**Two-jaw air gripper for preforms and tubes**

**Who needs it**
- Builders of take-out robots for injection moulding machines. They fit several grippers to a tool frame to lift bottle preforms and tubes from the mould.
- The parts come out warm and soft, so they must not be marked.

**What it must do**
- Hold round parts of 13 to 25 mm diameter, up to 0.1 kg, with the robot accelerating at 40 m/s².
- Grip with at least 10 N a side at 5 bar.
- Keep the part within 0.2 mm of the gripper's middle, sideways.
- Reach full grip within 0.1 s and open within 0.2 s.
- Open when the air is off. Parts enter and leave along their own axis.
- Last 5 million cycles. Surfaces that touch the part can be renewed without dismantling the gripper.

**What it fits**
- Bracket 6 to 12 mm thick with a round 10.1 mm hole; M10×1 mounting thread, with the part's axis parallel to it.
- One 6×4 mm hose; filtered air at 4 to 6 bar, 8 bar at most.
- The customer's 4 mm round cylinder switch must be able to report the position.

**Limits**
- 65 × 80 × 55 mm overall when open, fittings included; 55 mm is along the mount.
- Body and jaws no thicker than 18 mm, to pass between rows of parts.
- 90 g at most.
- Surroundings up to 60 °C, part surfaces up to 80 °C.

**Business**
- 1,500 a year.
- Factory cost of €70 or less, with little money tied up in tooling.
- We machine, fabricate, finish and assemble in-house. Regular suppliers cover castings, extrusions, sheet metal, plastics, rubber, springs, coatings and standard pneumatic parts.

**Design reasoning**

**What the brief asks of the grip**

A 0.1 kg part at 40 m/s², plus its weight, pulls with 0.1 × (40 + 9.8) = 5 N. If I take friction as 0.5, two sides at 10 N hold 10 N. The hard limit is the 18 mm thickness: cylinder, pivots and air supply must all fit in a flat body. At 8 bar the air pushes 1.6 times as hard as at 5 bar, and every piece in its path must carry that.

**Design decisions**

1. **Jaws that swing.** Parallel jaws need two guided slides that resist the grip's tilting moment, about 30 mm out. Swinging jaws need one pin each, which suits the cost aim. A swing of 16° takes them from 5° open to 11° shut. The shut pads leave about 12 mm, so a 13 mm part is still reached.

2. **The cylinder lies across the body.** A lengthwise piston with a wedge would have to share its force between both jaws. With 3 mm walls in 18 mm its bore is 12 mm at most: 113 mm² × 0.5 MPa = 57 N, or 28 N a jaw before the wedge, whose friction and stroke also cost force and length. Two opposed pistons across the body share one chamber and give each jaw a full piston's force. They push the jaws' rear levers apart, which closes the tips.

3. **A 10 mm bore in a 16 mm body.** Each piston gives 78.5 mm² × 0.5 MPa = 39 N at 5 bar, and 63 N at 8 bar. With the jaws shut the lever is 15.2 mm. The moment is 39 × 15.2 = 593 N mm, less 118 for the spring and 46 for the seal. That leaves 429 N mm, or 14 N at 30 mm, before friction at heel and pivot. An 8 mm bore would leave under 8 N and miss the target. The 10 mm bore keeps 3 mm of metal above and below it.

4. **Pistons that guide themselves.** Each acetal piston has a 9.85 mm head in the bore and an 11.85 mm collar in a 12 mm guide, which keep it straight over its 4.5 mm stroke. A U-cup faces the pressure. The outer side is open to air, so there is no rod seal. The collar stops the return stroke, and the jaw's lever keeps the piston in.

5. **Jaws geared to each other.** Equal air pressure alone would let the pair drift sideways with the part. Each jaw therefore carries an arm with teeth that meets the other through a window in the body's web. The arm's upper and lower halves face opposite ways, so one jaw, turned over, serves both sides. That means one set of programs and fixtures for 3,000 jaws, and no bought gears.

6. **Aluminium 6061-T6 for body, jaws and stem.** It keeps the mass down, and its anodised skin is the running face, so there are no bushes. The jaw's lever is 2.1 mm thick where it passes the piston's collar. At 8 bar its worst section, just in front of that, is 2.2 mm thick and sees about 63 N × 6.5 mm / 7 mm³ = 58 MPa, well under the alloy's yield of roughly 240 MPa. Over 5 million strokes that is ±29 MPa, against a fatigue strength of about 95 MPa bare and perhaps half that anodised.

7. **One spring opens both jaws.** It passes through the web, in front of the pivots. Its rate is about 1.4 N/mm. Compressed from 39.5 to 29.6 mm it gives 14 N open, and 19 N shut. That returns each piston with more than 4 N, against an estimated 2 to 3 N of seal drag. Springs on the pistons would not open the jaws, as the pistons only push on the levers.

8. **Air comes in through the mount.** The hollow stem carries the M10×1 thread and the hose barb, so the only hose leaves behind the bracket. The stem screws into the body by M6×0.75; an M8 hole would break into the teeth's window. A 0.4 mm restrictor in its end slows the pistons, so that empty jaws don't hammer their stops.

9. **One straight airway.** A 2 mm drilling runs from the rear end, across the bore, into the stem's port. A plug closes the rear port. That port bypasses the restrictor, so it must not serve as an inlet.

10. **Soft pads on barbed tails.** Silicone stands 80 °C and is soft against warm parts. Each pad is 2 mm thick and is held by six tails pulled through the jaw. Bonding would tie pad life to jaw life.

11. **A magnet in one piston.** As the jaws are geared, one piston's position stands for both. A 4.3 mm slot for the switch runs parallel to the bore, 11 mm from its axis.

**Making 1,500 a year**

- **Body:** milled from flat bar in five set-ups. A casting would still need its bore, guides, pin holes and ports machined, on top of a die. The airway comes first, so that the tap and boring head follow the holes that cross. Pin holes are reamed in line and the cylinder is bored through in one pass.
- **Jaws:** milled. Cross holes are drilled while the block still has flat faces. Each tooth is cut from its own side, about the pivot hole.
- **Pads:** compression moulded, which needs no injection tool.
- **Pistons:** turned from acetal bar.
- **Stem:** sawn from hexagon bar and turned.
- **Spring:** coiled from 0.65 mm EN 10270-1 DH wire.
- **Bought:** 3×16 dowel pins, 7×10×2 U-cups, 4×8 magnet, 6×1 O-ring, M10×1 nut, M5 barb and plug, and two fibre washers.

**Putting it together**

1. Press the magnet into the right piston and fit both seals.
2. Grease the bore and guides; push one piston in from each side.
3. Pass the spring through the web.
4. Pull the pads' tails through the jaws.
5. Grease heels, teeth and pivots. Slide each jaw in from its side, against the spring and into mesh, and press in its pin from above.
6. Lay in the O-ring. Screw in the stem at 3 N m with thread locker.
7. Run on the nut, then fit barb and plug on their washers.
8. Test for leaks at 8 bar.

For service, a worn pad pulls off and a new one pulls in with the jaw in place. The barb and its washer pass through the bracket's 10.1 mm hole.

**Check against the brief**

- **Parts of 13 to 25 mm:** met for room: the open pads are 28 mm apart at their widest, the shut ones 12 mm. On a 13 mm part each pad gives only 0.5 mm before the jaws reach their stops; whether it then presses with 10 N has to be worked out from the silicone's stiffness. A 25 mm part has about 0.6 mm clear all round if centred 30 mm ahead of the pivots, so the robot must be set accurately. The tips open to 23 mm, so such a part can't leave sideways, only along its axis, as asked.
- **10 N a side at 5 bar:** met by calculation short of the stops, 14 N less about 1 N for heel and pivot friction; to be confirmed on a gauge.
- **0.1 kg at 40 m/s²:** to be tested with real parts. At 4 bar the same sum gives about 10 N a side, which holds 10 N against the 5 N needed.
- **Within 0.2 mm of the middle:** to be tested. Tooth play of 0.45° allows 0.06 mm either way; pivot play and pad softness add to it.
- **Timing:** to be tested. I estimate 65 ms to full grip and 145 ms to open.
- **Opens without air:** met by calculation, over 4 N a piston against 2 to 3 N of drag; the seals' drag is to be measured. A held part therefore drops if the supply fails. The mounting instructions that go with each gripper must require a check valve ahead of the robot's 3/2 valve, to trap the air in the gripper until the 3/2 valve vents it and the jaws open; how long the grip lasts on trapped air has to be tested before release.
- **5 million cycles:** to be tested. The spring is the weak spot: its seats tilt with the jaws and bend it, and I estimate almost no fatigue margin on full empty strokes. Parts near 25 mm are much kinder to it. Its twist and bending together must be worked out before release; if the margin stays that thin, it needs seats that stay square, as DH wire is already a grade for fatigue.
- **No marks:** to be tested.
- **Renewable gripping surfaces:** met, as the pads' tails pull out and in with the jaw on its pin.
- **Bracket and hose:** met for a round hole: hexagon, thickest bracket and nut take 4 + 12 + 3.5 = 19.5 mm, the stem's height. The part's axis is parallel to the stem. A slotted hole leaves the stem's hexagon too little to bear on.
- **Switch:** it fits the slot; its response to the magnet is to be tested.
- **Size:** met, 56 × 72.5 × 47 mm against 65 × 80 × 55.
- **Thickness:** met, 16 mm against 18.
- **90 g:** estimated at 75 g, to be weighed.
- **8 bar:** to be leak-tested. If one jaw is blocked, the teeth carry up to about 63 × 16.9 / 10.5 = 101 N, less the spring's share. That is their worst case; it needs a stress sum for flank and root, then a test.
- **60 °C around, 80 °C on the part:** the pistons keep their play by calculation (0.15 mm, less about 0.06 for the magnet's press fit and 0.03 for warming), and silicone stands the heat; to be tested warm.
- **€70:** not costed, which must be done before release. The shared jaw, bar stock, bought fittings and single pad mould serve it.

The jaw slots have no boots, so dust can reach the grease. That stays open: the life test has to include dust, and if pivots or guides wear, the slots need covers.

design.py (build123d, millimetres) builds the pieces and their assembly, and ends with product, the parts list, where each made piece names the folder of its shop programs. Its other words: bodies: what moves as one, the first standing still; joins: how the copies of a body hold; joints: a tree, each at 0 in the pose drawn; after: joints that move first; stops: copies that meet at the end of a range; couples: gears, screws, belts and cables; followers: pushed along until they touch; springs: their two ends; order: each copy with the way it comes from, and how far; show: about six seconds of the product at work; stands: false if it is held, hung or bolted down; mounted: what a wall, door or bench holds; part_of: the larger machine; yearly: how many are made in a year; spec: the ratings, loads, sizes and flows of such a product; drives: what moves each axis; tools: tool points with their payload.

FILE: design.py
"""Two-jaw pneumatic preform gripper, size 25: single-acting, normally open, 8 bar at most.

The cylinder lies across the flat body, beside the sensor slot and behind the closed wall between the jaws.
Air between its two opposed pistons spreads the jaws' levers and closes the cradle; a spring between the jaws opens it.
The jaws are geared to each other through a window in the web, so that they close on the middle.
"""
from math import cos, radians, sin, sqrt, tan

from build123d import *


EDGE, BREAK = 0.3, 0.15  # chamfer on edges and lead-ins; on an edge that is only broken
HEX_LAND, HEX_SLOPE = 0.1, tan(radians(30))  # a hexagon's corners are turned off from just inside its flats

# Body: origin on the underside, midway between the pivots
WIDTH, THICK = 31, 16
MID = THICK / 2
FRONT, REAR = -11, 30
FRONT_R, REAR_R = 12.5, 10.5
STEP_Y, STEP_DEPTH, STEP_CHAMFER, STEP_R = -4.8, 2, 1.5, 0.3  # both faces step down to the lips
SLOT = 9  # between the cheeks
WEB_X, WEB_Y = 7.2, -8.5  # the closed wall between the jaws
WINDOW_FRONT, WINDOW_REAR = -4, 2.2  # through the web, for the jaws' teeth
ROOT_POCKET_END = 8
LEVER_POCKET_X, LEVER_POCKET_END, POCKET_R = 8.8, 23, 2.7  # depth and corner radius
PIVOT_X = 10.5
PIN_D, PIN_DOME = 3, 0.5  # m6 dowel, pressed in from above; its upper end is domed
PIN_HOLE = 2.99  # before anodising, which closes it to 2.97
SENSOR_Y, SENSOR_Z, SENSOR_D, SENSOR_MOUTH = 25.5, 2.5, 4.3, 2.95  # C-slot in which a 4 mm round cylinder switch slides

# Cylinder and air ways
BORE_D, BORE_Y = 10, 16  # one H7 bore from pocket to pocket, anodised and greased
BORE_LEAD, BORE_LEAD_ANGLE = 0.3, 30  # closes the seal's lip as the piston goes in
GUIDE_D = 12  # bored into both cheeks, out to the side: it carries the piston's collar over the whole stroke
AIRWAY_D = 2  # straight from the end port's floor, across the bore, to under the stem
PORT_D, PORT_PITCH, PORT_DRILL = 5, 0.8, 4.2  # M5 pneumatic ports
END_PORT_Z = 9  # the airway is drilled through this port; it stays plugged, and is no inlet
END_PORT_THREAD, END_PORT_DEPTH = 6.4, 7.6
STEM_Y = 6
SPIGOT_D, SPIGOT_PITCH, SPIGOT_DRILL = 6, 0.75, 5.25  # M6x0.75: the stem carries the whole gripper by it
STEM_PORT_THREAD, STEM_PORT_DEPTH = 10, 11.5
GLAND_D, GLAND_DEPTH = 8.2, 0.75  # counterbore for the stem's O-ring
ORING_BORE, ORING_CORD = 6, 1
DRILL_POINT = 140

# Jaw: origin on the pivot in the middle plane, x outward
OPEN = 5  # degrees outward from parallel, at rest
SWING = 16  # for parts of 13 to 25
ROOT = SLOT - 0.15  # side play
PIVOT_HOLE = 3.03  # running fit
FLANK = 5  # the straight outer side
CRADLE, CRADLE_R = (-11, -28.5), 14
BACK, BACK_R, BACK_BLEND = (-8.7, -26.5), 17, 5
SHOULDER, SHOULDER_R = (-5.5, -0.7), 14  # clears the lips
HORN_X = -5.8
TIP_Y, TIP_R = -40, 1.1
ROOT_BLEND = 3.3  # between the root and the horn
HEEL, HEEL_R = (FLANK, 16.5), 3  # the piston bears here
LEVER_END = 19
LEVER_NECK, LEVER_KNEE, HUB_CORNER = (2.9, 15.5), (2.9, 8.5), (-3.1, 1.5)  # the lever's inner side clears the piston's collar
LEVER_BLEND, HUB_R = 3.5, 4
CORNER_R = 0.6
STOP_FROM = -5  # from here the root's inner side lands flat on the web when the jaw is shut
ROOT_CHAMFER_END = -7.5  # the lead-in stops short of the shoulder
SEAT_X, SEAT_D = 4, 4.3  # a shallow seat that centres the spring's end coil
SEAT_LEAD_X, SEAT_LEAD_D = 2.8, 5.6  # the wide pocket before it, in which the spring bends as the jaw swings

# Teeth: an arm reaches in from the jaw's hub. Its upper half is a tooth that drives forward, its lower half one that drives back;
# the other jaw is turned over, so each meets its opposite. The flanks are the arcs of a 20 degree involute, pitch radius PIVOT_X
PRESSURE_ANGLE, TOOTH_PLAY = 20, 0.05  # play on each flank; with the coat it leaves 0.45 degrees of backlash
ARM_THICK, ARM_GAP, ARM_BLEND = 6, 0.3, 1.6  # the gap lets the two levels pass each other
ARM_FRONT, ARM_REAR = -3.2, 1.75  # as far as the arm swings, between the spring and the window's rear
UPPER_FLANK_R, UPPER_TIP, LOWER_TIP = 4.5, 11.7, 10.9
TOOTH_TAPER, TOOTH_R = 10, 0.2  # degrees at which a flank runs on to the hub; the tip's corners

# Pad: in the jaw's frame
PAD_THICK, PAD_BREADTH, PAD_R, PAD_EDGE = 2, 14, 0.5, 0.4
PAD_HORN_X, PAD_TIP_Y = -7, -37.5
STUD_D, STUD_HIGH = 1.2, 0.3
STUD_COLUMNS, STUD_FIRST, STUD_ANGLE = 8, 64, 14
STUD_ROWS, STUD_PITCH = 5, 2.8
TAIL_MID_Y, TAIL_PITCH, TAIL_ROW = -27, 8.5, 4
TAIL_YS = [TAIL_MID_Y + k * TAIL_PITCH for k in (1, 0, -1)]
TAIL_D, TAIL_LENGTH, TAIL_POINT = 2.4, 12.2, 0.7
BARB_D, BARB_LENGTH, BARB_LEAD = 3.1, 1.4, 0.7
TAIL_HOLE, TAIL_LAND, TAIL_BORE = 2.5, 2, 3.2  # the barb runs free up to the land, so that its point is out to pull on

# Piston, seal and magnet: origin on the pressure face. The piston is acetal, and is its own guide ring
PISTON_X = 0.7  # its face at rest, with the collar on the pocket's floor
PISTON_D = BORE_D - 0.15  # it still runs free when the magnet has swelled it, and warm
COLLAR_D, COLLAR_LENGTH, NOSE_D = GUIDE_D - 0.15, 1.8, 6
GROOVE_D, GROOVE_FROM, GROOVE_WIDTH = 7, 0.9, 2.15
SEAL_WIDTH, SEAL_LIP, SEAL_SPREAD, SEAL_RELIEF = 2, 0.4, 0.1, 0.15  # U-cup 7 x 10 x 2, its lips drawn free
MAGNET_D, MAGNET_LENGTH, MAGNET_EDGE = 4, 8, 0.2  # in the right piston only, either way round: 6 mT at the switch
MAGNET_HOLE, MAGNET_DEPTH = 3.9, 8.3

# Jaw spring: 14 N with the jaws open, 19 N shut; it pushes each piston home with 4.5 to 7 N, against 2 to 3 N of a greased seal
SPRING_Y, SPRING_HOLE = -5.5, 4.3  # through the web
SPRING_D, SPRING_WIRE, SPRING_COILS, SPRING_FREE = 4, 0.65, 33, 39.5
SPRING_AXIS_Y = SPRING_Y + 0.2  # the open jaws' seats lie behind the guide's axis; the slightly bowed spring is drawn straight

# Stem: origin under its hexagon
# It mounts in a round 10.1 hole, not in a slot, in a bracket 6 to 12 thick, which centres on the thread.
# The hexagon then bears on a full ring of 29 mm2: 86 MPa with the nut at 5 N m
STEM_D, STEM_PITCH, STEM_HEIGHT, STEM_LEAD = 10, 1, 19.5, 0.7  # M10x1
STEM_AF, STEM_HEX, STEM_CLOCK = 12, 4, 16
NECK_D, NECK_LENGTH, NECK_RAMP, NECK_R = 8.6, 3, 1.2, 0.4
SPIGOT_LENGTH, SPIGOT_LEAD = 8.5, 0.5  # the airway passes under its end
RELIEF_D, RELIEF_LENGTH, RELIEF_RAMP = 5, 1.1, 0.6
BARB_PORT_THREAD, BARB_PORT_DEPTH = 6.5, 10
AIR_BORE_D, AIR_BORE_DEPTH = 2, 26
RESTRICTOR_D = 0.4  # in the spigot's end: it slows the pistons to 0.2 m/s on average

# Bought fittings
NUT_AF, NUT_THICK, NUT_LIFT, NUT_CLOCK = 14, 3.5, 9.7, -13
WASHER_D, WASHER_HOLE, WASHER_THICK = 8.6, 5.1, 0.9  # 1 mm fibre, as its fitting clamps it
FITTING_THREAD, FITTING_LEAD = 6, 0.6
HOSE_AF, HOSE_HEX, HOSE_CLOCK = 7, 2.5, 3
HOSE_BORE, HOSE_TIP, HOSE_WAIST, HOSE_CREST = 2.5, 3.6, 4.5, 5.2  # for 6 x 4 hose
HOSE_NECK, HOSE_RIDGE = 1.4, 3.3
PLUG_D, PLUG_HEAD, PLUG_KEY, PLUG_R = 8, 1.5, 3, 0.4
PLUG_SOCKET = 2.5

ABOVE, BELOW = (Align.CENTER, Align.CENTER, Align.MIN), (Align.CENTER, Align.CENTER, Align.MAX)


def turned(point, degrees):
    """A point turned about the origin."""
    a = radians(degrees)
    return point[0] * cos(a) - point[1] * sin(a), point[0] * sin(a) + point[1] * cos(a)


def arc_x(centre, radius, y):
    """Where the outer side of a circle crosses y."""
    return centre[0] + sqrt(radius**2 - (y - centre[1]) ** 2)


def nearest(sketch, point):
    return sketch.vertices().sort_by_distance((*point, 0))[0]


def drill_tip(diameter):
    return diameter / 2 / tan(radians(DRILL_POINT / 2))


BORE_LEAD_DEPTH = BORE_LEAD / tan(radians(BORE_LEAD_ANGLE))
LOWER_FLANK_R = 2 * PIVOT_X * sin(radians(PRESSURE_ANGLE)) - UPPER_FLANK_R - TOOTH_PLAY
PISTON_LENGTH = round(PIVOT_X + turned(HEEL, OPEN)[0] - HEEL_R - PISTON_X, 2)
COLLAR_FROM = LEVER_POCKET_X - PISTON_X
TAIL_BORE_ENDS = [arc_x(BACK, BACK_R, y) - TAIL_LAND for y in TAIL_YS]
STROKE = round(turned(HEEL, OPEN - SWING)[0] - turned(HEEL, OPEN)[0], 2)
SPRING_FITTED = round(2 * (PIVOT_X + (SEAT_X - (SPRING_AXIS_Y + SPRING_D / 2) * sin(radians(OPEN))) / cos(radians(OPEN))), 2)


def tapped_port(diameter, drill, thread, depth, lead=EDGE, sunk=0, flat=False):
    """The room of a blind tapped port, from its mouth at z = 0 downward; its lead-in lies sunk below the mouth."""
    r, core = diameter / 2, drill / 2
    with BuildPart() as port:
        with BuildSketch(Plane.XZ):
            Polygon((0, -sunk), (0, -depth - (0 if flat else drill_tip(drill))), (core, -depth), (core, -thread), (r, -thread),
                    (r, -sunk - lead), (r + lead, -sunk), align=None)
        revolve(axis=Axis.Z)
    return port.part


def hexagon(across_flats, height, both_sides=False):
    """A hexagon on z = 0 with its corners turned off at 30 degrees."""
    r, drop = across_flats / 2, (across_flats / 2 + HEX_LAND) * HEX_SLOPE
    with BuildPart() as prism:
        with BuildSketch():
            RegularPolygon(r, 6, major_radius=False)
        extrude(amount=height)
        with BuildSketch(Plane.XZ):
            Polygon((r - HEX_LAND, height), (2 * r, height - drop), (2 * r, height), align=None)
            if both_sides:
                Polygon((r - HEX_LAND, 0), (2 * r, 0), (2 * r, drop), align=None)
        revolve(axis=Axis.Z, mode=Mode.SUBTRACT)
    return prism.part


def body_outline():
    with BuildSketch() as plan:
        with Locations((0, (FRONT + REAR) / 2)):
            Rectangle(WIDTH, REAR - FRONT)
        fillet(plan.vertices().group_by(Axis.Y)[0], FRONT_R)
        fillet(plan.vertices().group_by(Axis.Y)[-1], REAR_R)
    return plan.sketch


def make_body():
    outline = body_outline()
    end_port = tapped_port(PORT_D, PORT_DRILL, END_PORT_THREAD, END_PORT_DEPTH, flat=True)
    stem_port = tapped_port(SPIGOT_D, SPIGOT_DRILL, STEM_PORT_THREAD, STEM_PORT_DEPTH, BREAK, GLAND_DEPTH, flat=True)
    with BuildPart() as lips:
        extrude(Pos(0, 0, STEP_DEPTH) * outline, amount=THICK - 2 * STEP_DEPTH)
        chamfer(lips.edges().filter_by(Plane.XY), EDGE)
    with BuildPart() as body:
        extrude(outline, amount=THICK)
        chamfer(body.edges().filter_by(Plane.XY), EDGE)
        # Both faces step down to the lips
        with BuildSketch(Plane.YZ) as step:
            half = [(FRONT, 0), (STEP_Y + STEP_CHAMFER, 0), (STEP_Y, STEP_CHAMFER), (STEP_Y, STEP_DEPTH), (STEP_Y - 2 * STEP_R, STEP_DEPTH)]
            Polygon(*half, *[(y, THICK - z) for y, z in reversed(half)], align=None)
            fillet([nearest(step.sketch_local, (STEP_Y, z)) for z in (STEP_DEPTH, THICK - STEP_DEPTH)], STEP_R)
        extrude(amount=WIDTH, both=True, mode=Mode.SUBTRACT)
        add(lips.part)
        with Locations((0, WEB_Y, MID)):
            Box(WIDTH, WEB_Y - FRONT, SLOT, align=(Align.CENTER, Align.MAX, Align.CENTER), mode=Mode.SUBTRACT)
        # On each side: pockets for the jaw's root and lever, the piston's guide, and the lead-ins
        for side in (1, -1):
            for floor, end in ((WEB_X, ROOT_POCKET_END), (LEVER_POCKET_X, LEVER_POCKET_END)):
                with BuildSketch(Plane.YZ.offset(side * floor)):
                    with Locations((end, MID)):
                        RectangleRounded(end - FRONT + POCKET_R, SLOT, POCKET_R, align=(Align.MAX, Align.CENTER))
                extrude(amount=side * WIDTH, mode=Mode.SUBTRACT)
            with BuildSketch(Plane.YZ.offset(side * WIDTH / 2)):
                with Locations((LEVER_POCKET_END + EDGE, MID)):
                    RectangleRounded(REAR - FRONT, SLOT + 2 * EDGE, POCKET_R + EDGE, align=(Align.MAX, Align.CENTER))
            extrude(amount=-side * 2 * EDGE, taper=45, mode=Mode.SUBTRACT)
            with Locations(Plane((side * LEVER_POCKET_X, BORE_Y, MID), z_dir=(side, 0, 0))):
                Cylinder(GUIDE_D / 2, WIDTH / 2, align=ABOVE, mode=Mode.SUBTRACT)
                Cone(BORE_D / 2, BORE_D / 2 + BORE_LEAD, BORE_LEAD_DEPTH, align=BELOW, mode=Mode.SUBTRACT)
            with Locations(Plane((side * WIDTH / 2, BORE_Y, MID), z_dir=(side, 0, 0))):
                Cone(GUIDE_D / 2, GUIDE_D / 2 + EDGE, EDGE, align=BELOW, mode=Mode.SUBTRACT)
            with Locations(Plane((side * WEB_X, SPRING_Y, MID), z_dir=(side, 0, 0))):
                Cone(SPRING_HOLE / 2, SPRING_HOLE / 2 + EDGE, EDGE, align=BELOW, mode=Mode.SUBTRACT)
        # Across the body: cylinder, spring guide, sensor slot, window
        with BuildSketch(Plane.YZ):
            for y, z, d in ((BORE_Y, MID, BORE_D), (SPRING_Y, MID, SPRING_HOLE), (SENSOR_Y, SENSOR_Z, SENSOR_D)):
                with Locations((y, z)):
                    Circle(d / 2)
            with Locations((SENSOR_Y, 0)):
                Rectangle(SENSOR_MOUTH, 2 * SENSOR_Z)
                Polygon((-SENSOR_MOUTH / 2 - EDGE, 0), (SENSOR_MOUTH / 2 + EDGE, 0), (SENSOR_MOUTH / 2, EDGE), (-SENSOR_MOUTH / 2, EDGE), align=None)
            with Locations((WINDOW_REAR, MID)):
                RectangleRounded(WINDOW_REAR - WINDOW_FRONT, SLOT, POCKET_R, align=(Align.MAX, Align.CENTER))
        extrude(amount=WIDTH, both=True, mode=Mode.SUBTRACT)
        # Pin holes, in line through both cheeks
        for z, way, lead in ((THICK, 1, EDGE), (0, -1, BREAK)):
            with Locations(*[Plane((side * PIVOT_X, 0, z), z_dir=(0, 0, way)) for side in (1, -1)]):
                CounterSinkHole(PIN_HOLE / 2, PIN_HOLE / 2 + lead, MID, 90)
        # Ports, and the airway that joins them
        with Locations((0, STEM_Y, THICK)):
            Hole(GLAND_D / 2, GLAND_DEPTH)
            Cone(GLAND_D / 2, GLAND_D / 2 + BREAK, BREAK, align=BELOW, mode=Mode.SUBTRACT)
            add(stem_port, mode=Mode.SUBTRACT)
        with Locations(Plane((0, REAR, END_PORT_Z), z_dir=(0, 1, 0))):
            add(end_port, mode=Mode.SUBTRACT)
        with Locations(Plane((0, REAR, MID), z_dir=(0, 1, 0))):
            Hole(AIRWAY_D / 2, REAR - STEM_Y - AIRWAY_D)
    return body.part


def finger_outline():
    """The full-breadth part of the jaw in plan: horn, cradle and tip."""
    with BuildSketch() as plan:
        with Locations(BACK):
            Circle(BACK_R)
        with Locations((FLANK, BACK[1])):
            Rectangle(FLANK - HORN_X, SHOULDER[1] - BACK[1], align=(Align.MAX, Align.MIN))
        with Locations((HORN_X, TIP_Y)):
            Rectangle(2 * BACK_R, -TIP_Y, align=Align.MIN, mode=Mode.INTERSECT)
        for centre, radius in ((CRADLE, CRADLE_R), (SHOULDER, SHOULDER_R)):
            with Locations(centre):
                Circle(radius, mode=Mode.SUBTRACT)
        fillet(plan.vertices().group_by(Axis.Y)[0], TIP_R)
        fillet(nearest(plan, (FLANK, TAIL_YS[0])), BACK_BLEND)
        fillet(plan.vertices().sort_by(Axis.Y)[-1], CORNER_R)
    return plan.sketch


def jaw_outline():
    """The jaw in plan, less its teeth: the finger, and the root, hub, lever and heel that lie between the cheeks."""
    finger = finger_outline()
    stop = [turned((WEB_X - PIVOT_X, y), SWING - OPEN) for y in (STOP_FROM, SHOULDER[1] - SHOULDER_R)]
    with BuildSketch() as plan:
        with BuildLine():
            FilletPolyline((FLANK, LEVER_NECK[1]), LEVER_NECK, LEVER_KNEE, HUB_CORNER, *stop, (FLANK, stop[1][1]),
                           radius=[0, 0, 2 * LEVER_BLEND, HUB_R, HUB_R, 0, 0], close=True)
        make_face()
        with Locations(HEEL):
            Circle(HEEL_R)
        with Locations((FLANK, LEVER_END)):
            Rectangle(FLANK - HORN_X, LEVER_END - TIP_Y, align=Align.MAX, mode=Mode.INTERSECT)
        add(finger)
        fillet(nearest(plan, (0, SHOULDER[1] - SHOULDER_R)), ROOT_BLEND)
        fillet(nearest(plan, (LEVER_NECK[0], HEEL[1] - HEEL_R)), LEVER_BLEND)
        fillet(plan.vertices().group_by(Axis.Y)[-1], CORNER_R)
    return plan.sketch


def tooth_outline(level):
    """The jaw in plan through its upper (level 1) or lower (level -1) tooth."""
    flank_r, tip, back, pose = (UPPER_FLANK_R, UPPER_TIP, ARM_REAR, OPEN - SWING) if level > 0 else (LOWER_FLANK_R, LOWER_TIP, ARM_FRONT, OPEN)
    halfway, base_r = SWING / 2 - OPEN, PIVOT_X * cos(radians(PRESSURE_ANGLE))
    centre = turned((-base_r, 0), halfway - level * PRESSURE_ANGLE)
    run = turned((PIVOT_X, 0), halfway - level * TOOTH_TAPER)
    outline = jaw_outline()
    with BuildSketch() as tooth:
        SlotArc(Edge.make_line(centre, Vector(centre) + run), 2 * flank_r)
        Circle(tip, mode=Mode.INTERSECT)
        with Locations(Rot(Z=-pose) * Pos(0, back)):
            Rectangle(2 * tip, tip, align=(Align.MAX, Align.MAX if level > 0 else Align.MIN), mode=Mode.INTERSECT)
        fillet(tooth.vertices().sort_by(Axis.X)[:2], TOOTH_R)
    with BuildSketch() as plan:
        add([outline, tooth.sketch])
        fillet([v for v in plan.vertices() if all(Vector(v) != Vector(old) for old in [*outline.vertices(), *tooth.vertices()])], ARM_BLEND)
    return plan.sketch


def make_jaw():
    finger, outline, parting = finger_outline(), jaw_outline(), Plane.XZ.offset(-ROOT_CHAMFER_END)
    upper, lower = tooth_outline(1), tooth_outline(-1)
    with BuildPart() as teeth:
        extrude(upper, amount=ARM_GAP / 2, both=True)
        extrude(lower, amount=ARM_GAP / 2, both=True, mode=Mode.INTERSECT)
        for level, plan in ((1, upper), (-1, lower)):
            extrude(Pos(0, 0, level * ARM_GAP / 2) * plan, amount=(ARM_THICK - ARM_GAP) / 2, dir=(0, 0, level))
    with BuildPart() as lever:
        extrude(outline, amount=ROOT / 2, both=True)
        split(bisect_by=parting, keep=Keep.BOTTOM)
        chamfer([e for e in lever.edges().filter_by(Plane.XY) if e.center().Y > ROOT_CHAMFER_END + EDGE], EDGE)
    with BuildPart() as root:
        extrude(outline, amount=ROOT / 2, both=True)
        split(bisect_by=parting)
    with BuildPart() as jaw:
        extrude(finger, amount=THICK / 2, both=True)
        chamfer(jaw.edges().filter_by(Plane.XY), EDGE)
        add([root.part, lever.part, teeth.part])
        with Locations(Plane.XY.offset(ROOT / 2), Plane.YX.offset(ROOT / 2)):
            CounterSinkHole(PIVOT_HOLE / 2, PIVOT_HOLE / 2 + EDGE, ROOT / 2, 90)
        with Locations(Plane((SEAT_X, SPRING_Y, 0), z_dir=(1, 0, 0))):
            Cylinder(SEAT_D / 2, PIVOT_X, align=BELOW, mode=Mode.SUBTRACT)
        with Locations(Plane((SEAT_LEAD_X, SPRING_Y, 0), z_dir=(1, 0, 0))):
            Cylinder(SEAT_LEAD_D / 2, PIVOT_X, align=BELOW, mode=Mode.SUBTRACT)
            Cone(SEAT_LEAD_D / 2, 0, drill_tip(SEAT_LEAD_D), align=ABOVE, mode=Mode.SUBTRACT)
        # Holes for the pad's tails, counterbored from the cradle
        for y, end in zip(TAIL_YS, TAIL_BORE_ENDS):
            with Locations(*[Plane((HORN_X, y, z), z_dir=(-1, 0, 0)) for z in (TAIL_ROW, -TAIL_ROW)]):
                CounterBoreHole(TAIL_HOLE / 2, TAIL_BORE / 2, end - HORN_X, BACK_R)
            with Locations(*[Plane((end, y, z), z_dir=(1, 0, 0)) for z in (TAIL_ROW, -TAIL_ROW)]):
                Cone(TAIL_BORE / 2, 0, drill_tip(TAIL_BORE), align=ABOVE, mode=Mode.SUBTRACT)
    return jaw.part


def make_pad():
    finger, grip_r = finger_outline(), CRADLE_R - PAD_THICK
    stud_r = (STUD_D**2 / 4 + STUD_HIGH**2) / (2 * STUD_HIGH)
    with BuildPart() as tails:
        # Each tail: a root in the jaw's counterbore, a neck in its hole, a barb behind it, and a pointed end to pull on
        for y in TAIL_YS:
            barb, tip = arc_x(BACK, BACK_R, y) + BARB_LENGTH, arc_x(CRADLE, CRADLE_R, y) + TAIL_LENGTH
            start = arc_x(CRADLE, CRADLE_R, y) + PAD_THICK
            for z in (TAIL_ROW, -TAIL_ROW):
                with BuildSketch(Plane((0, y, z))):
                    Polygon((start, 0), (tip, 0), (tip, EDGE), (tip - TAIL_POINT, TAIL_D / 2), (barb + BARB_LEAD, TAIL_D / 2),
                            (barb, BARB_D / 2), (start, BARB_D / 2), align=None)
                revolve(axis=Axis((0, y, z), (1, 0, 0)))
        extrude(finger, amount=THICK, both=True, mode=Mode.SUBTRACT)
        for y, end in zip(TAIL_YS, TAIL_BORE_ENDS):
            for diameter, to in ((BARB_D, end - EDGE), (TAIL_HOLE, end + TAIL_LAND + BARB_LENGTH)):
                with BuildSketch(Plane.YZ.offset(CRADLE[0])):
                    with Locations((y, TAIL_ROW), (y, -TAIL_ROW)):
                        Circle(diameter / 2)
                extrude(amount=to - CRADLE[0])
        with Locations(CRADLE):
            Cylinder(CRADLE_R - PAD_THICK / 2, THICK, mode=Mode.SUBTRACT)
    with BuildPart() as pad:
        # The edges of the gripping face are round; those of the back are square, where the mould parts
        with BuildSketch() as plan:
            with Locations(CRADLE):
                Circle(CRADLE_R + PAD_THICK)
                Circle(grip_r, mode=Mode.SUBTRACT)
            with Locations((PAD_HORN_X, PAD_TIP_Y)):
                Rectangle(2 * CRADLE_R, 2 * CRADLE_R, align=Align.MIN, mode=Mode.INTERSECT)
            fillet(plan.vertices(), PAD_R)
        extrude(amount=PAD_BREADTH / 2, both=True)
        fillet(pad.edges().filter_by(Plane.XY), PAD_EDGE)
        with Locations(CRADLE):
            Cylinder(CRADLE_R, THICK, mode=Mode.INTERSECT)
        add(tails.part)
        rows = [(*CRADLE, (k - (STUD_ROWS - 1) / 2) * STUD_PITCH) for k in range(STUD_ROWS)]
        with Locations(*rows), PolarLocations(grip_r + stud_r - STUD_HIGH, STUD_COLUMNS, STUD_FIRST, -STUD_COLUMNS * STUD_ANGLE):
            Sphere(stud_r)
    return pad.part


def piston_profile():
    """Radius and height, from the pressure face to the nose."""
    r, collar, groove_to = PISTON_D / 2, COLLAR_D / 2, GROOVE_FROM + GROOVE_WIDTH
    return [(r - EDGE, 0), (r, EDGE), (r, GROOVE_FROM), (GROOVE_D / 2, GROOVE_FROM), (GROOVE_D / 2, groove_to), (r, groove_to), (r, COLLAR_FROM),
            (collar - BREAK, COLLAR_FROM), (collar, COLLAR_FROM + BREAK), (collar, COLLAR_FROM + COLLAR_LENGTH), (NOSE_D / 2, PISTON_LENGTH)]


def make_piston():
    r = MAGNET_HOLE / 2
    with BuildPart() as piston:
        with BuildSketch(Plane.XZ):
            Polygon(*piston_profile(), (0, PISTON_LENGTH), (0, MAGNET_DEPTH), (r, MAGNET_DEPTH), (r, EDGE), (r + EDGE, 0), align=None)
        revolve(axis=Axis.Z)
    return piston.part


def make_piston_seal():
    """Its lips look toward z = 0."""
    inner, outer = GROOVE_D / 2, BORE_D / 2
    middle = (inner + outer) / 2
    with BuildPart() as seal:
        with BuildSketch(Plane.XZ):
            Polygon((inner - SEAL_SPREAD, 0), (inner - SEAL_SPREAD + SEAL_LIP, 0), (middle, SEAL_WIDTH / 2), (outer + SEAL_SPREAD - SEAL_LIP, 0),
                    (outer + SEAL_SPREAD, 0), (outer - SEAL_RELIEF, SEAL_WIDTH / 2), (outer - SEAL_RELIEF, SEAL_WIDTH),
                    (inner, SEAL_WIDTH), (inner, SEAL_WIDTH / 2), align=None)
        revolve(axis=Axis.Z)
    return seal.part


def make_magnet():
    with BuildPart() as magnet:
        Cylinder(MAGNET_D / 2, MAGNET_LENGTH, align=ABOVE)
        chamfer(magnet.edges().filter_by(GeomType.CIRCLE), MAGNET_EDGE)
    return magnet.part


def make_jaw_spring():
    with BuildPart() as spring:
        with BuildSketch():
            Circle(SPRING_D / 2)
            Circle(SPRING_D / 2 - SPRING_WIRE, mode=Mode.SUBTRACT)
        extrude(amount=SPRING_FITTED)
    return spring.part


def make_pivot_pin():
    r = PIN_D / 2
    with BuildPart() as pin:
        with BuildSketch(Plane.XZ):
            with BuildLine():
                Polyline((0, THICK), (0, 0), (r - BREAK, 0), (r, BREAK), (r, THICK - PIN_DOME))
                TangentArc((0, THICK), (r, THICK - PIN_DOME), tangent=(1, 0))
            make_face()
        revolve(axis=Axis.Z)
    return pin.part


def make_stem():
    flats = hexagon(STEM_AF, STEM_HEX)
    port = tapped_port(PORT_D, PORT_DRILL, BARB_PORT_THREAD, BARB_PORT_DEPTH)
    r, neck, spigot, relief = STEM_D / 2, NECK_D / 2, SPIGOT_D / 2, RELIEF_D / 2
    with BuildPart() as stem:
        with BuildSketch(Plane.XZ):
            Polygon((0, -SPIGOT_LENGTH), (spigot - SPIGOT_LEAD, -SPIGOT_LENGTH), (spigot, SPIGOT_LEAD - SPIGOT_LENGTH),
                    (spigot, -RELIEF_LENGTH - RELIEF_RAMP), (relief, -RELIEF_LENGTH), (relief, 0), (neck, 0),
                    (neck, STEM_HEX + NECK_LENGTH), (r, STEM_HEX + NECK_LENGTH + NECK_RAMP),
                    (r, STEM_HEIGHT - STEM_LEAD), (r - STEM_LEAD, STEM_HEIGHT), (0, STEM_HEIGHT), align=None)
        revolve(axis=Axis.Z)
        add(flats)
        rings = stem.edges().filter_by(GeomType.CIRCLE)
        fillet([e for e in rings if (round(e.radius, 3), round(e.arc_center.Z, 3)) in ((neck, STEM_HEX), (relief, 0))], NECK_R)
        with Locations((0, 0, STEM_HEIGHT)):
            add(port, mode=Mode.SUBTRACT)
            Hole(AIR_BORE_D / 2, AIR_BORE_DEPTH)
            Hole(RESTRICTOR_D / 2)
        with Locations((0, 0, STEM_HEIGHT - AIR_BORE_DEPTH)):
            Cone(0, AIR_BORE_D / 2, drill_tip(AIR_BORE_D), align=BELOW, mode=Mode.SUBTRACT)
    return stem.part


def make_stem_seal():
    with BuildPart() as ring:
        Torus((ORING_BORE + ORING_CORD) / 2, ORING_CORD / 2)
    return ring.part


def make_lock_nut():
    blank = hexagon(NUT_AF, NUT_THICK, both_sides=True)
    with BuildPart() as nut:
        add(blank)
        with Locations(Plane.XY.offset(NUT_THICK), Plane.YX):
            CounterSinkHole(STEM_D / 2, STEM_D / 2 + EDGE, NUT_THICK / 2, 90)
    return nut.part


def make_sealing_washer():
    with BuildPart() as washer:
        with BuildSketch():
            Circle(WASHER_D / 2)
            Circle(WASHER_HOLE / 2, mode=Mode.SUBTRACT)
        extrude(amount=WASHER_THICK)
    return washer.part


def make_hose_barb():
    flats = hexagon(HOSE_AF, HOSE_HEX)
    r, waist, crest, first = PORT_D / 2, HOSE_WAIST / 2, HOSE_CREST / 2, HOSE_HEX + HOSE_NECK
    with BuildPart() as barb:
        with BuildSketch(Plane.XZ):
            Polygon((0, -FITTING_THREAD), (r - FITTING_LEAD, -FITTING_THREAD), (r, FITTING_LEAD - FITTING_THREAD), (r, 0), (waist, 0),
                    (waist, first), (crest, first), (waist, first + HOSE_RIDGE), (crest, first + HOSE_RIDGE),
                    (HOSE_TIP / 2, first + 2 * HOSE_RIDGE), (0, first + 2 * HOSE_RIDGE), align=None)
        revolve(axis=Axis.Z)
        add(flats)
        Hole(HOSE_BORE / 2)
    return barb.part


def make_port_plug():
    r, head = PORT_D / 2, PLUG_D / 2
    with BuildPart() as plug:
        with BuildSketch(Plane.XZ):
            Polygon((0, -FITTING_THREAD), (r - FITTING_LEAD, -FITTING_THREAD), (r, FITTING_LEAD - FITTING_THREAD), (r, 0), (head, 0),
                    (head, PLUG_HEAD), (0, PLUG_HEAD), align=None)
        revolve(axis=Axis.Z)
        fillet(plug.edges().filter_by(GeomType.CIRCLE).sort_by(Axis.Z)[-1], PLUG_R)
        with BuildSketch(Plane.XY.offset(PLUG_HEAD)):
            RegularPolygon(PLUG_KEY / 2, 6, major_radius=False)
        extrude(amount=-PLUG_SOCKET, mode=Mode.SUBTRACT)
        with BuildSketch(Plane.XY.offset(PLUG_HEAD)):
            RegularPolygon(PLUG_KEY / 2 + EDGE, 6, major_radius=False)
        extrude(amount=-2 * EDGE, taper=45, mode=Mode.SUBTRACT)
    return plug.part


STEM_TOP = THICK + STEM_HEIGHT
HOSE_TOP = STEM_TOP + WASHER_THICK + HOSE_HEX + HOSE_NECK + 2 * HOSE_RIDGE

if __name__ == "__main__":
    jaw, pad, pin, washer = make_jaw(), make_pad(), make_pivot_pin(), make_sealing_washer()
    piston, seal = make_piston(), make_piston_seal()
    sides = [Location((0, 0, MID), (0, 180, 0)), Location((0, 0, MID))]  # the left side is the right one turned over
    jaws = [side * Location((PIVOT_X, 0, 0), (0, 0, OPEN)) for side in sides]
    bores = [side * Location((PISTON_X, BORE_Y, 0), (0, 90, 0)) for side in sides]
    end_port = Location((0, REAR, END_PORT_Z), (-90, 0, 0))
    assembly = Compound(children=[
        Location((0, 0, 0)) * make_body(),  # Body-1
        *[place * jaw for place in jaws],  # Jaw
        *[place * pad for place in jaws],  # Pad
        *[Location((side * PIVOT_X, 0, 0)) * pin for side in (-1, 1)],  # Pivot pin
        *[place * piston for place in bores],  # Piston
        *[place * Location((0, 0, GROOVE_FROM + GROOVE_WIDTH - SEAL_WIDTH)) * seal for place in bores],  # Piston seal
        bores[1] * Location((0, 0, MAGNET_DEPTH - MAGNET_LENGTH)) * make_magnet(),  # Magnet-1
        Location((-SPRING_FITTED / 2, SPRING_AXIS_Y, MID), (0, 90, 0)) * make_jaw_spring(),  # Jaw spring-1
        Location((0, STEM_Y, THICK - GLAND_DEPTH / 2)) * make_stem_seal(),  # Stem seal-1
        Location((0, STEM_Y, THICK), (0, 0, STEM_CLOCK)) * make_stem(),  # Stem-1
        Location((0, STEM_Y, THICK + NUT_LIFT), (0, 0, NUT_CLOCK)) * make_lock_nut(),  # Lock nut-1
        Location((0, STEM_Y, STEM_TOP)) * washer,  # Sealing washer-1
        Location((0, STEM_Y, STEM_TOP + WASHER_THICK), (0, 0, HOSE_CLOCK)) * make_hose_barb(),  # Hose barb-1
        end_port * washer,  # Sealing washer-2
        end_port * Location((0, 0, WASHER_THICK)) * make_port_plug(),  # Port plug-1
    ])


def thread(male, d, pitch, start, end):
    return {"male": male, "d": d, "pitch": pitch, "from": start, "to": end}


BROWN = "#5e392c anodised aluminium"
FITTING = [thread(True, PORT_D, PORT_PITCH, [0, 0, 0], [0, 0, -FITTING_THREAD])]
SIDES = [("left", -1, 1), ("right", 1, 2)]  # name, sign of x, number of the copies

# Supply: filtered air, 4 to 6 bar and 8 at most, from a 3/2 valve on the robot to the hose barb; 0.7 cm3 a stroke.
# It passes stem, restrictor and airway to the chamber between the pistons, and leaves the same way through the valve:
# at 5 bar empty jaws shut in about 25 ms and land with 1 to 2 mJ each, the grip is full after 65 ms, and they open in 145.
# There is nothing electric: the cylinder switch that reads the piston's magnet in the sensor slot belongs to the robot.
product = {
    "name": "Pneumatic preform gripper, size 25",
    "yearly": 1500,
    "pieces": {
        "Body": {"folder": "body", "material": "aluminium 6061-T6", "finish": BROWN, "threads": [
            thread(False, SPIGOT_D, SPIGOT_PITCH, [0, STEM_Y, THICK - GLAND_DEPTH], [0, STEM_Y, THICK - STEM_PORT_THREAD]),
            thread(False, PORT_D, PORT_PITCH, [0, REAR, END_PORT_Z], [0, REAR - END_PORT_THREAD, END_PORT_Z])]},
        "Jaw": {"folder": "jaw", "material": "aluminium 6061-T6", "finish": BROWN},
        "Pad": {"folder": "pad", "material": "silicone", "finish": "#0a2fd8 rubber"},
        "Piston": {"folder": "piston", "material": "acetal (POM)", "finish": "black plastic"},
        "Jaw spring": {"folder": "jaw_spring", "material": "spring steel", "finish": "blackened steel"},
        "Stem": {"folder": "stem", "material": "aluminium 6061-T6", "finish": BROWN, "threads": [
            thread(True, SPIGOT_D, SPIGOT_PITCH, [0, 0, -RELIEF_LENGTH], [0, 0, -SPIGOT_LENGTH]),
            thread(True, STEM_D, STEM_PITCH, [0, 0, STEM_HEX + NECK_LENGTH + NECK_RAMP], [0, 0, STEM_HEIGHT]),
            thread(False, PORT_D, PORT_PITCH, [0, 0, STEM_HEIGHT], [0, 0, STEM_HEIGHT - BARB_PORT_THREAD])]},
        "Pivot pin": {"bought": f"ISO2338 {PIN_D}x{THICK}", "finish": "stainless steel"},
        "Piston seal": {"bought": "U-cup piston seal 7x10x2 NBR", "material": "rubber NBR", "finish": "black rubber", "grams": 0.09},
        "Magnet": {"bought": f"MAGNET {MAGNET_D}x{MAGNET_LENGTH}"},
        "Stem seal": {"bought": f"ORING {ORING_BORE}x{ORING_CORD}", "material": "rubber NBR"},
        "Lock nut": {"bought": "thin panel nut M10x1, 14 across flats", "material": "steel", "finish": "chrome", "grams": 2.4,
                     "threads": [thread(False, STEM_D, STEM_PITCH, [0, 0, 0], [0, 0, NUT_THICK])]},
        "Sealing washer": {"bought": "sealing washer M5, vulcanised fibre", "material": "fibre", "finish": "#d8404c plastic", "grams": 0.05},
        "Hose barb": {"bought": "hose barb fitting M5 for 6x4 hose", "material": "brass", "finish": "nickel", "grams": 2.2, "threads": FITTING},
        "Port plug": {"bought": "blanking plug M5 with hexagon socket", "material": "brass", "finish": "nickel", "grams": 1.4, "threads": FITTING},
    },
    "bodies": {
        "body": ["Body-1"],
        "left piston": ["Piston-1", "Piston seal-1"],
        "right piston": ["Piston-2", "Piston seal-2", "Magnet-1"],
        **{f"{side} jaw": [f"Jaw-{n}", f"Pad-{n}"] for side, _, n in SIDES},
    },
    # Stem, barb and plug hold by their threads; the stem's spigot is set in high-strength thread locker, at 3 N m
    "joins": [
        *[[f"Pivot pin-{n}", "Body-1", "press"] for *_, n in SIDES],
        *[[f"Pad-{n}", f"Jaw-{n}", "snap"] for *_, n in SIDES],
        ["Magnet-1", "Piston-2", "press"],
    ],
    "joints": [
        # The jaws are geared, so the left piston goes out only as far as the right one
        {"name": "left piston", "type": "slide", "on": "body", "moves": "left piston",
         "at": [-PISTON_X, BORE_Y, MID], "axis": [-1, 0, 0], "range": [0, STROKE], "after": {"right piston": STROKE}},
        {"name": "right piston", "type": "slide", "on": "body", "moves": "right piston",
         "at": [PISTON_X, BORE_Y, MID], "axis": [1, 0, 0], "range": [0, STROKE]},
        *[{"name": f"{side} jaw", "type": "hinge", "on": "body", "moves": f"{side} jaw",
           "at": [x * PIVOT_X, 0, MID], "axis": [0, 0, -x], "range": [0, SWING]} for side, x, _ in SIDES],
    ],
    # One air chamber keeps both pistons on their heels; the teeth carry only the difference between the two sides
    "couples": [{"follows": "left jaw", "drive": "right jaw", "ratio": 1, "between": ["Jaw-1", "Jaw-2"]}],
    "followers": [{"joint": f"{side} jaw", "between": [f"Jaw-{n}", f"Piston-{n}"], "toward": -1} for side, _, n in SIDES],
    "stops": [
        *[{"joint": f"{side} piston", "at": 0, "between": [f"Piston-{n}", "Body-1"]} for side, _, n in SIDES],
        *[{"joint": f"{side} jaw", "at": SWING, "between": [f"Jaw-{n}", "Body-1"]} for side, _, n in SIDES],
    ],
    "springs": [{"copy": "Jaw spring-1", "from": ["left jaw", [-SPRING_FITTED / 2, SPRING_AXIS_Y, MID]], "to": ["right jaw", [SPRING_FITTED / 2, SPRING_AXIS_Y, MID]]}],
    # A 10 mm bore gives 39 N at 5 bar and 62 N at 8 bar, before seal friction and the spring
    "drives": [{"joint": f"{side} piston", "by": ["Body-1", f"Piston-{n}"], "rated": 39, "peak": 62, "speed": 200} for side, _, n in SIDES],
    "tools": [{"on": "Pad-2", "at": [0, CRADLE[1], MID], "payload_kg": 0.1}],
    # Bore, guides, seals, heels, teeth and pivots are greased for life as they go in, with an NLGI 2 lithium grease for NBR
    "order": [
        {"put": ["Body-1"]},
        *[step for side, x, n in SIDES for step in (
            {"group": f"{side} piston", "steps": [
                {"put": [f"Piston-{n}"]},
                *([{"put": ["Magnet-1"], "from": [-x, 0, 0], "travel": 10}] if side == "right" else []),
                {"put": [f"Piston seal-{n}"], "from": [-x, 0, 0], "travel": 6}]},
            {"put": [f"@{side} piston"], "from": [x, 0, 0], "travel": 20})],
        {"put": ["Jaw spring-1"], "from": [1, 0, 0], "travel": 30},
        *[step for side, x, n in SIDES for step in (
            {"group": f"{side} jaw", "steps": [
                {"put": [f"Jaw-{n}"]},
                {"put": [f"Pad-{n}"], "from": [*turned((-x, 0), x * OPEN), 0], "travel": 25}]},
            {"put": [f"@{side} jaw"], "from": [x, 0, 0], "travel": 20},
            {"put": [f"Pivot pin-{n}"], "from": [0, 0, 1], "travel": 20})],
        {"put": ["Stem seal-1"], "from": [0, 0, 1], "travel": 5},
        {"put": ["Stem-1"], "from": [0, 0, 1], "travel": 10},
        {"put": ["Lock nut-1"], "from": [0, 0, 1], "travel": 12},
        {"put": ["Sealing washer-1"], "from": [0, 0, 1], "travel": 5},
        {"put": ["Hose barb-1"], "from": [0, 0, 1], "travel": 8},
        {"put": ["Sealing washer-2"], "from": [0, 1, 0], "travel": 5},
        {"put": ["Port plug-1"], "from": [0, 1, 0], "travel": 8},
    ],
    "show": [{"move": {"left piston": stroke, "right piston": stroke}, "seconds": seconds}
             for stroke, seconds in ((STROKE / 3, 0.8), (STROKE / 3, 0.8), (0, 0.8), (STROKE, 1.2), (STROKE, 1), (0, 1.2))],
    # Stem and lock nut clamp a bracket of the robot's tool frame, in its round hole
    "stands": False,
    "mounted": ["Stem-1", "Lock nut-1"],
    "part_of": "take-out robot of an injection moulding machine",
    "spec": {
        "size": [56, 72.5, 47],
        "grams": 75,
        "mates": [["Stem-1", "M10x1"]],
        # N mm at the jaw at 5 bar, after spring and friction: 500 on a 25 mm part, and 410 at the stop; it is rated 300, or 10 N at 30 mm.
        # The left side is geared to the right one, and gives the same
        "work": [{"drive": "right piston", "by": "fluid", "out": "right jaw", "travel": SWING, "newtons": 300, "rated": 39}],
        "loads": [{"in": "Body-1", "bar": 8},
                  *[{"on": f"Jaw-{n}", "newtons": 32, "way": [x, 0, 0], "at": [x * (PIVOT_X + FLANK), CRADLE[1], MID]} for _, x, n in SIDES]],
        "flows": [{"of": "air", "bar": 8, "in": [0, STEM_Y, HOSE_TOP - 1], "out": [0, BORE_Y, MID], "bore": RESTRICTOR_D}],
    },
}
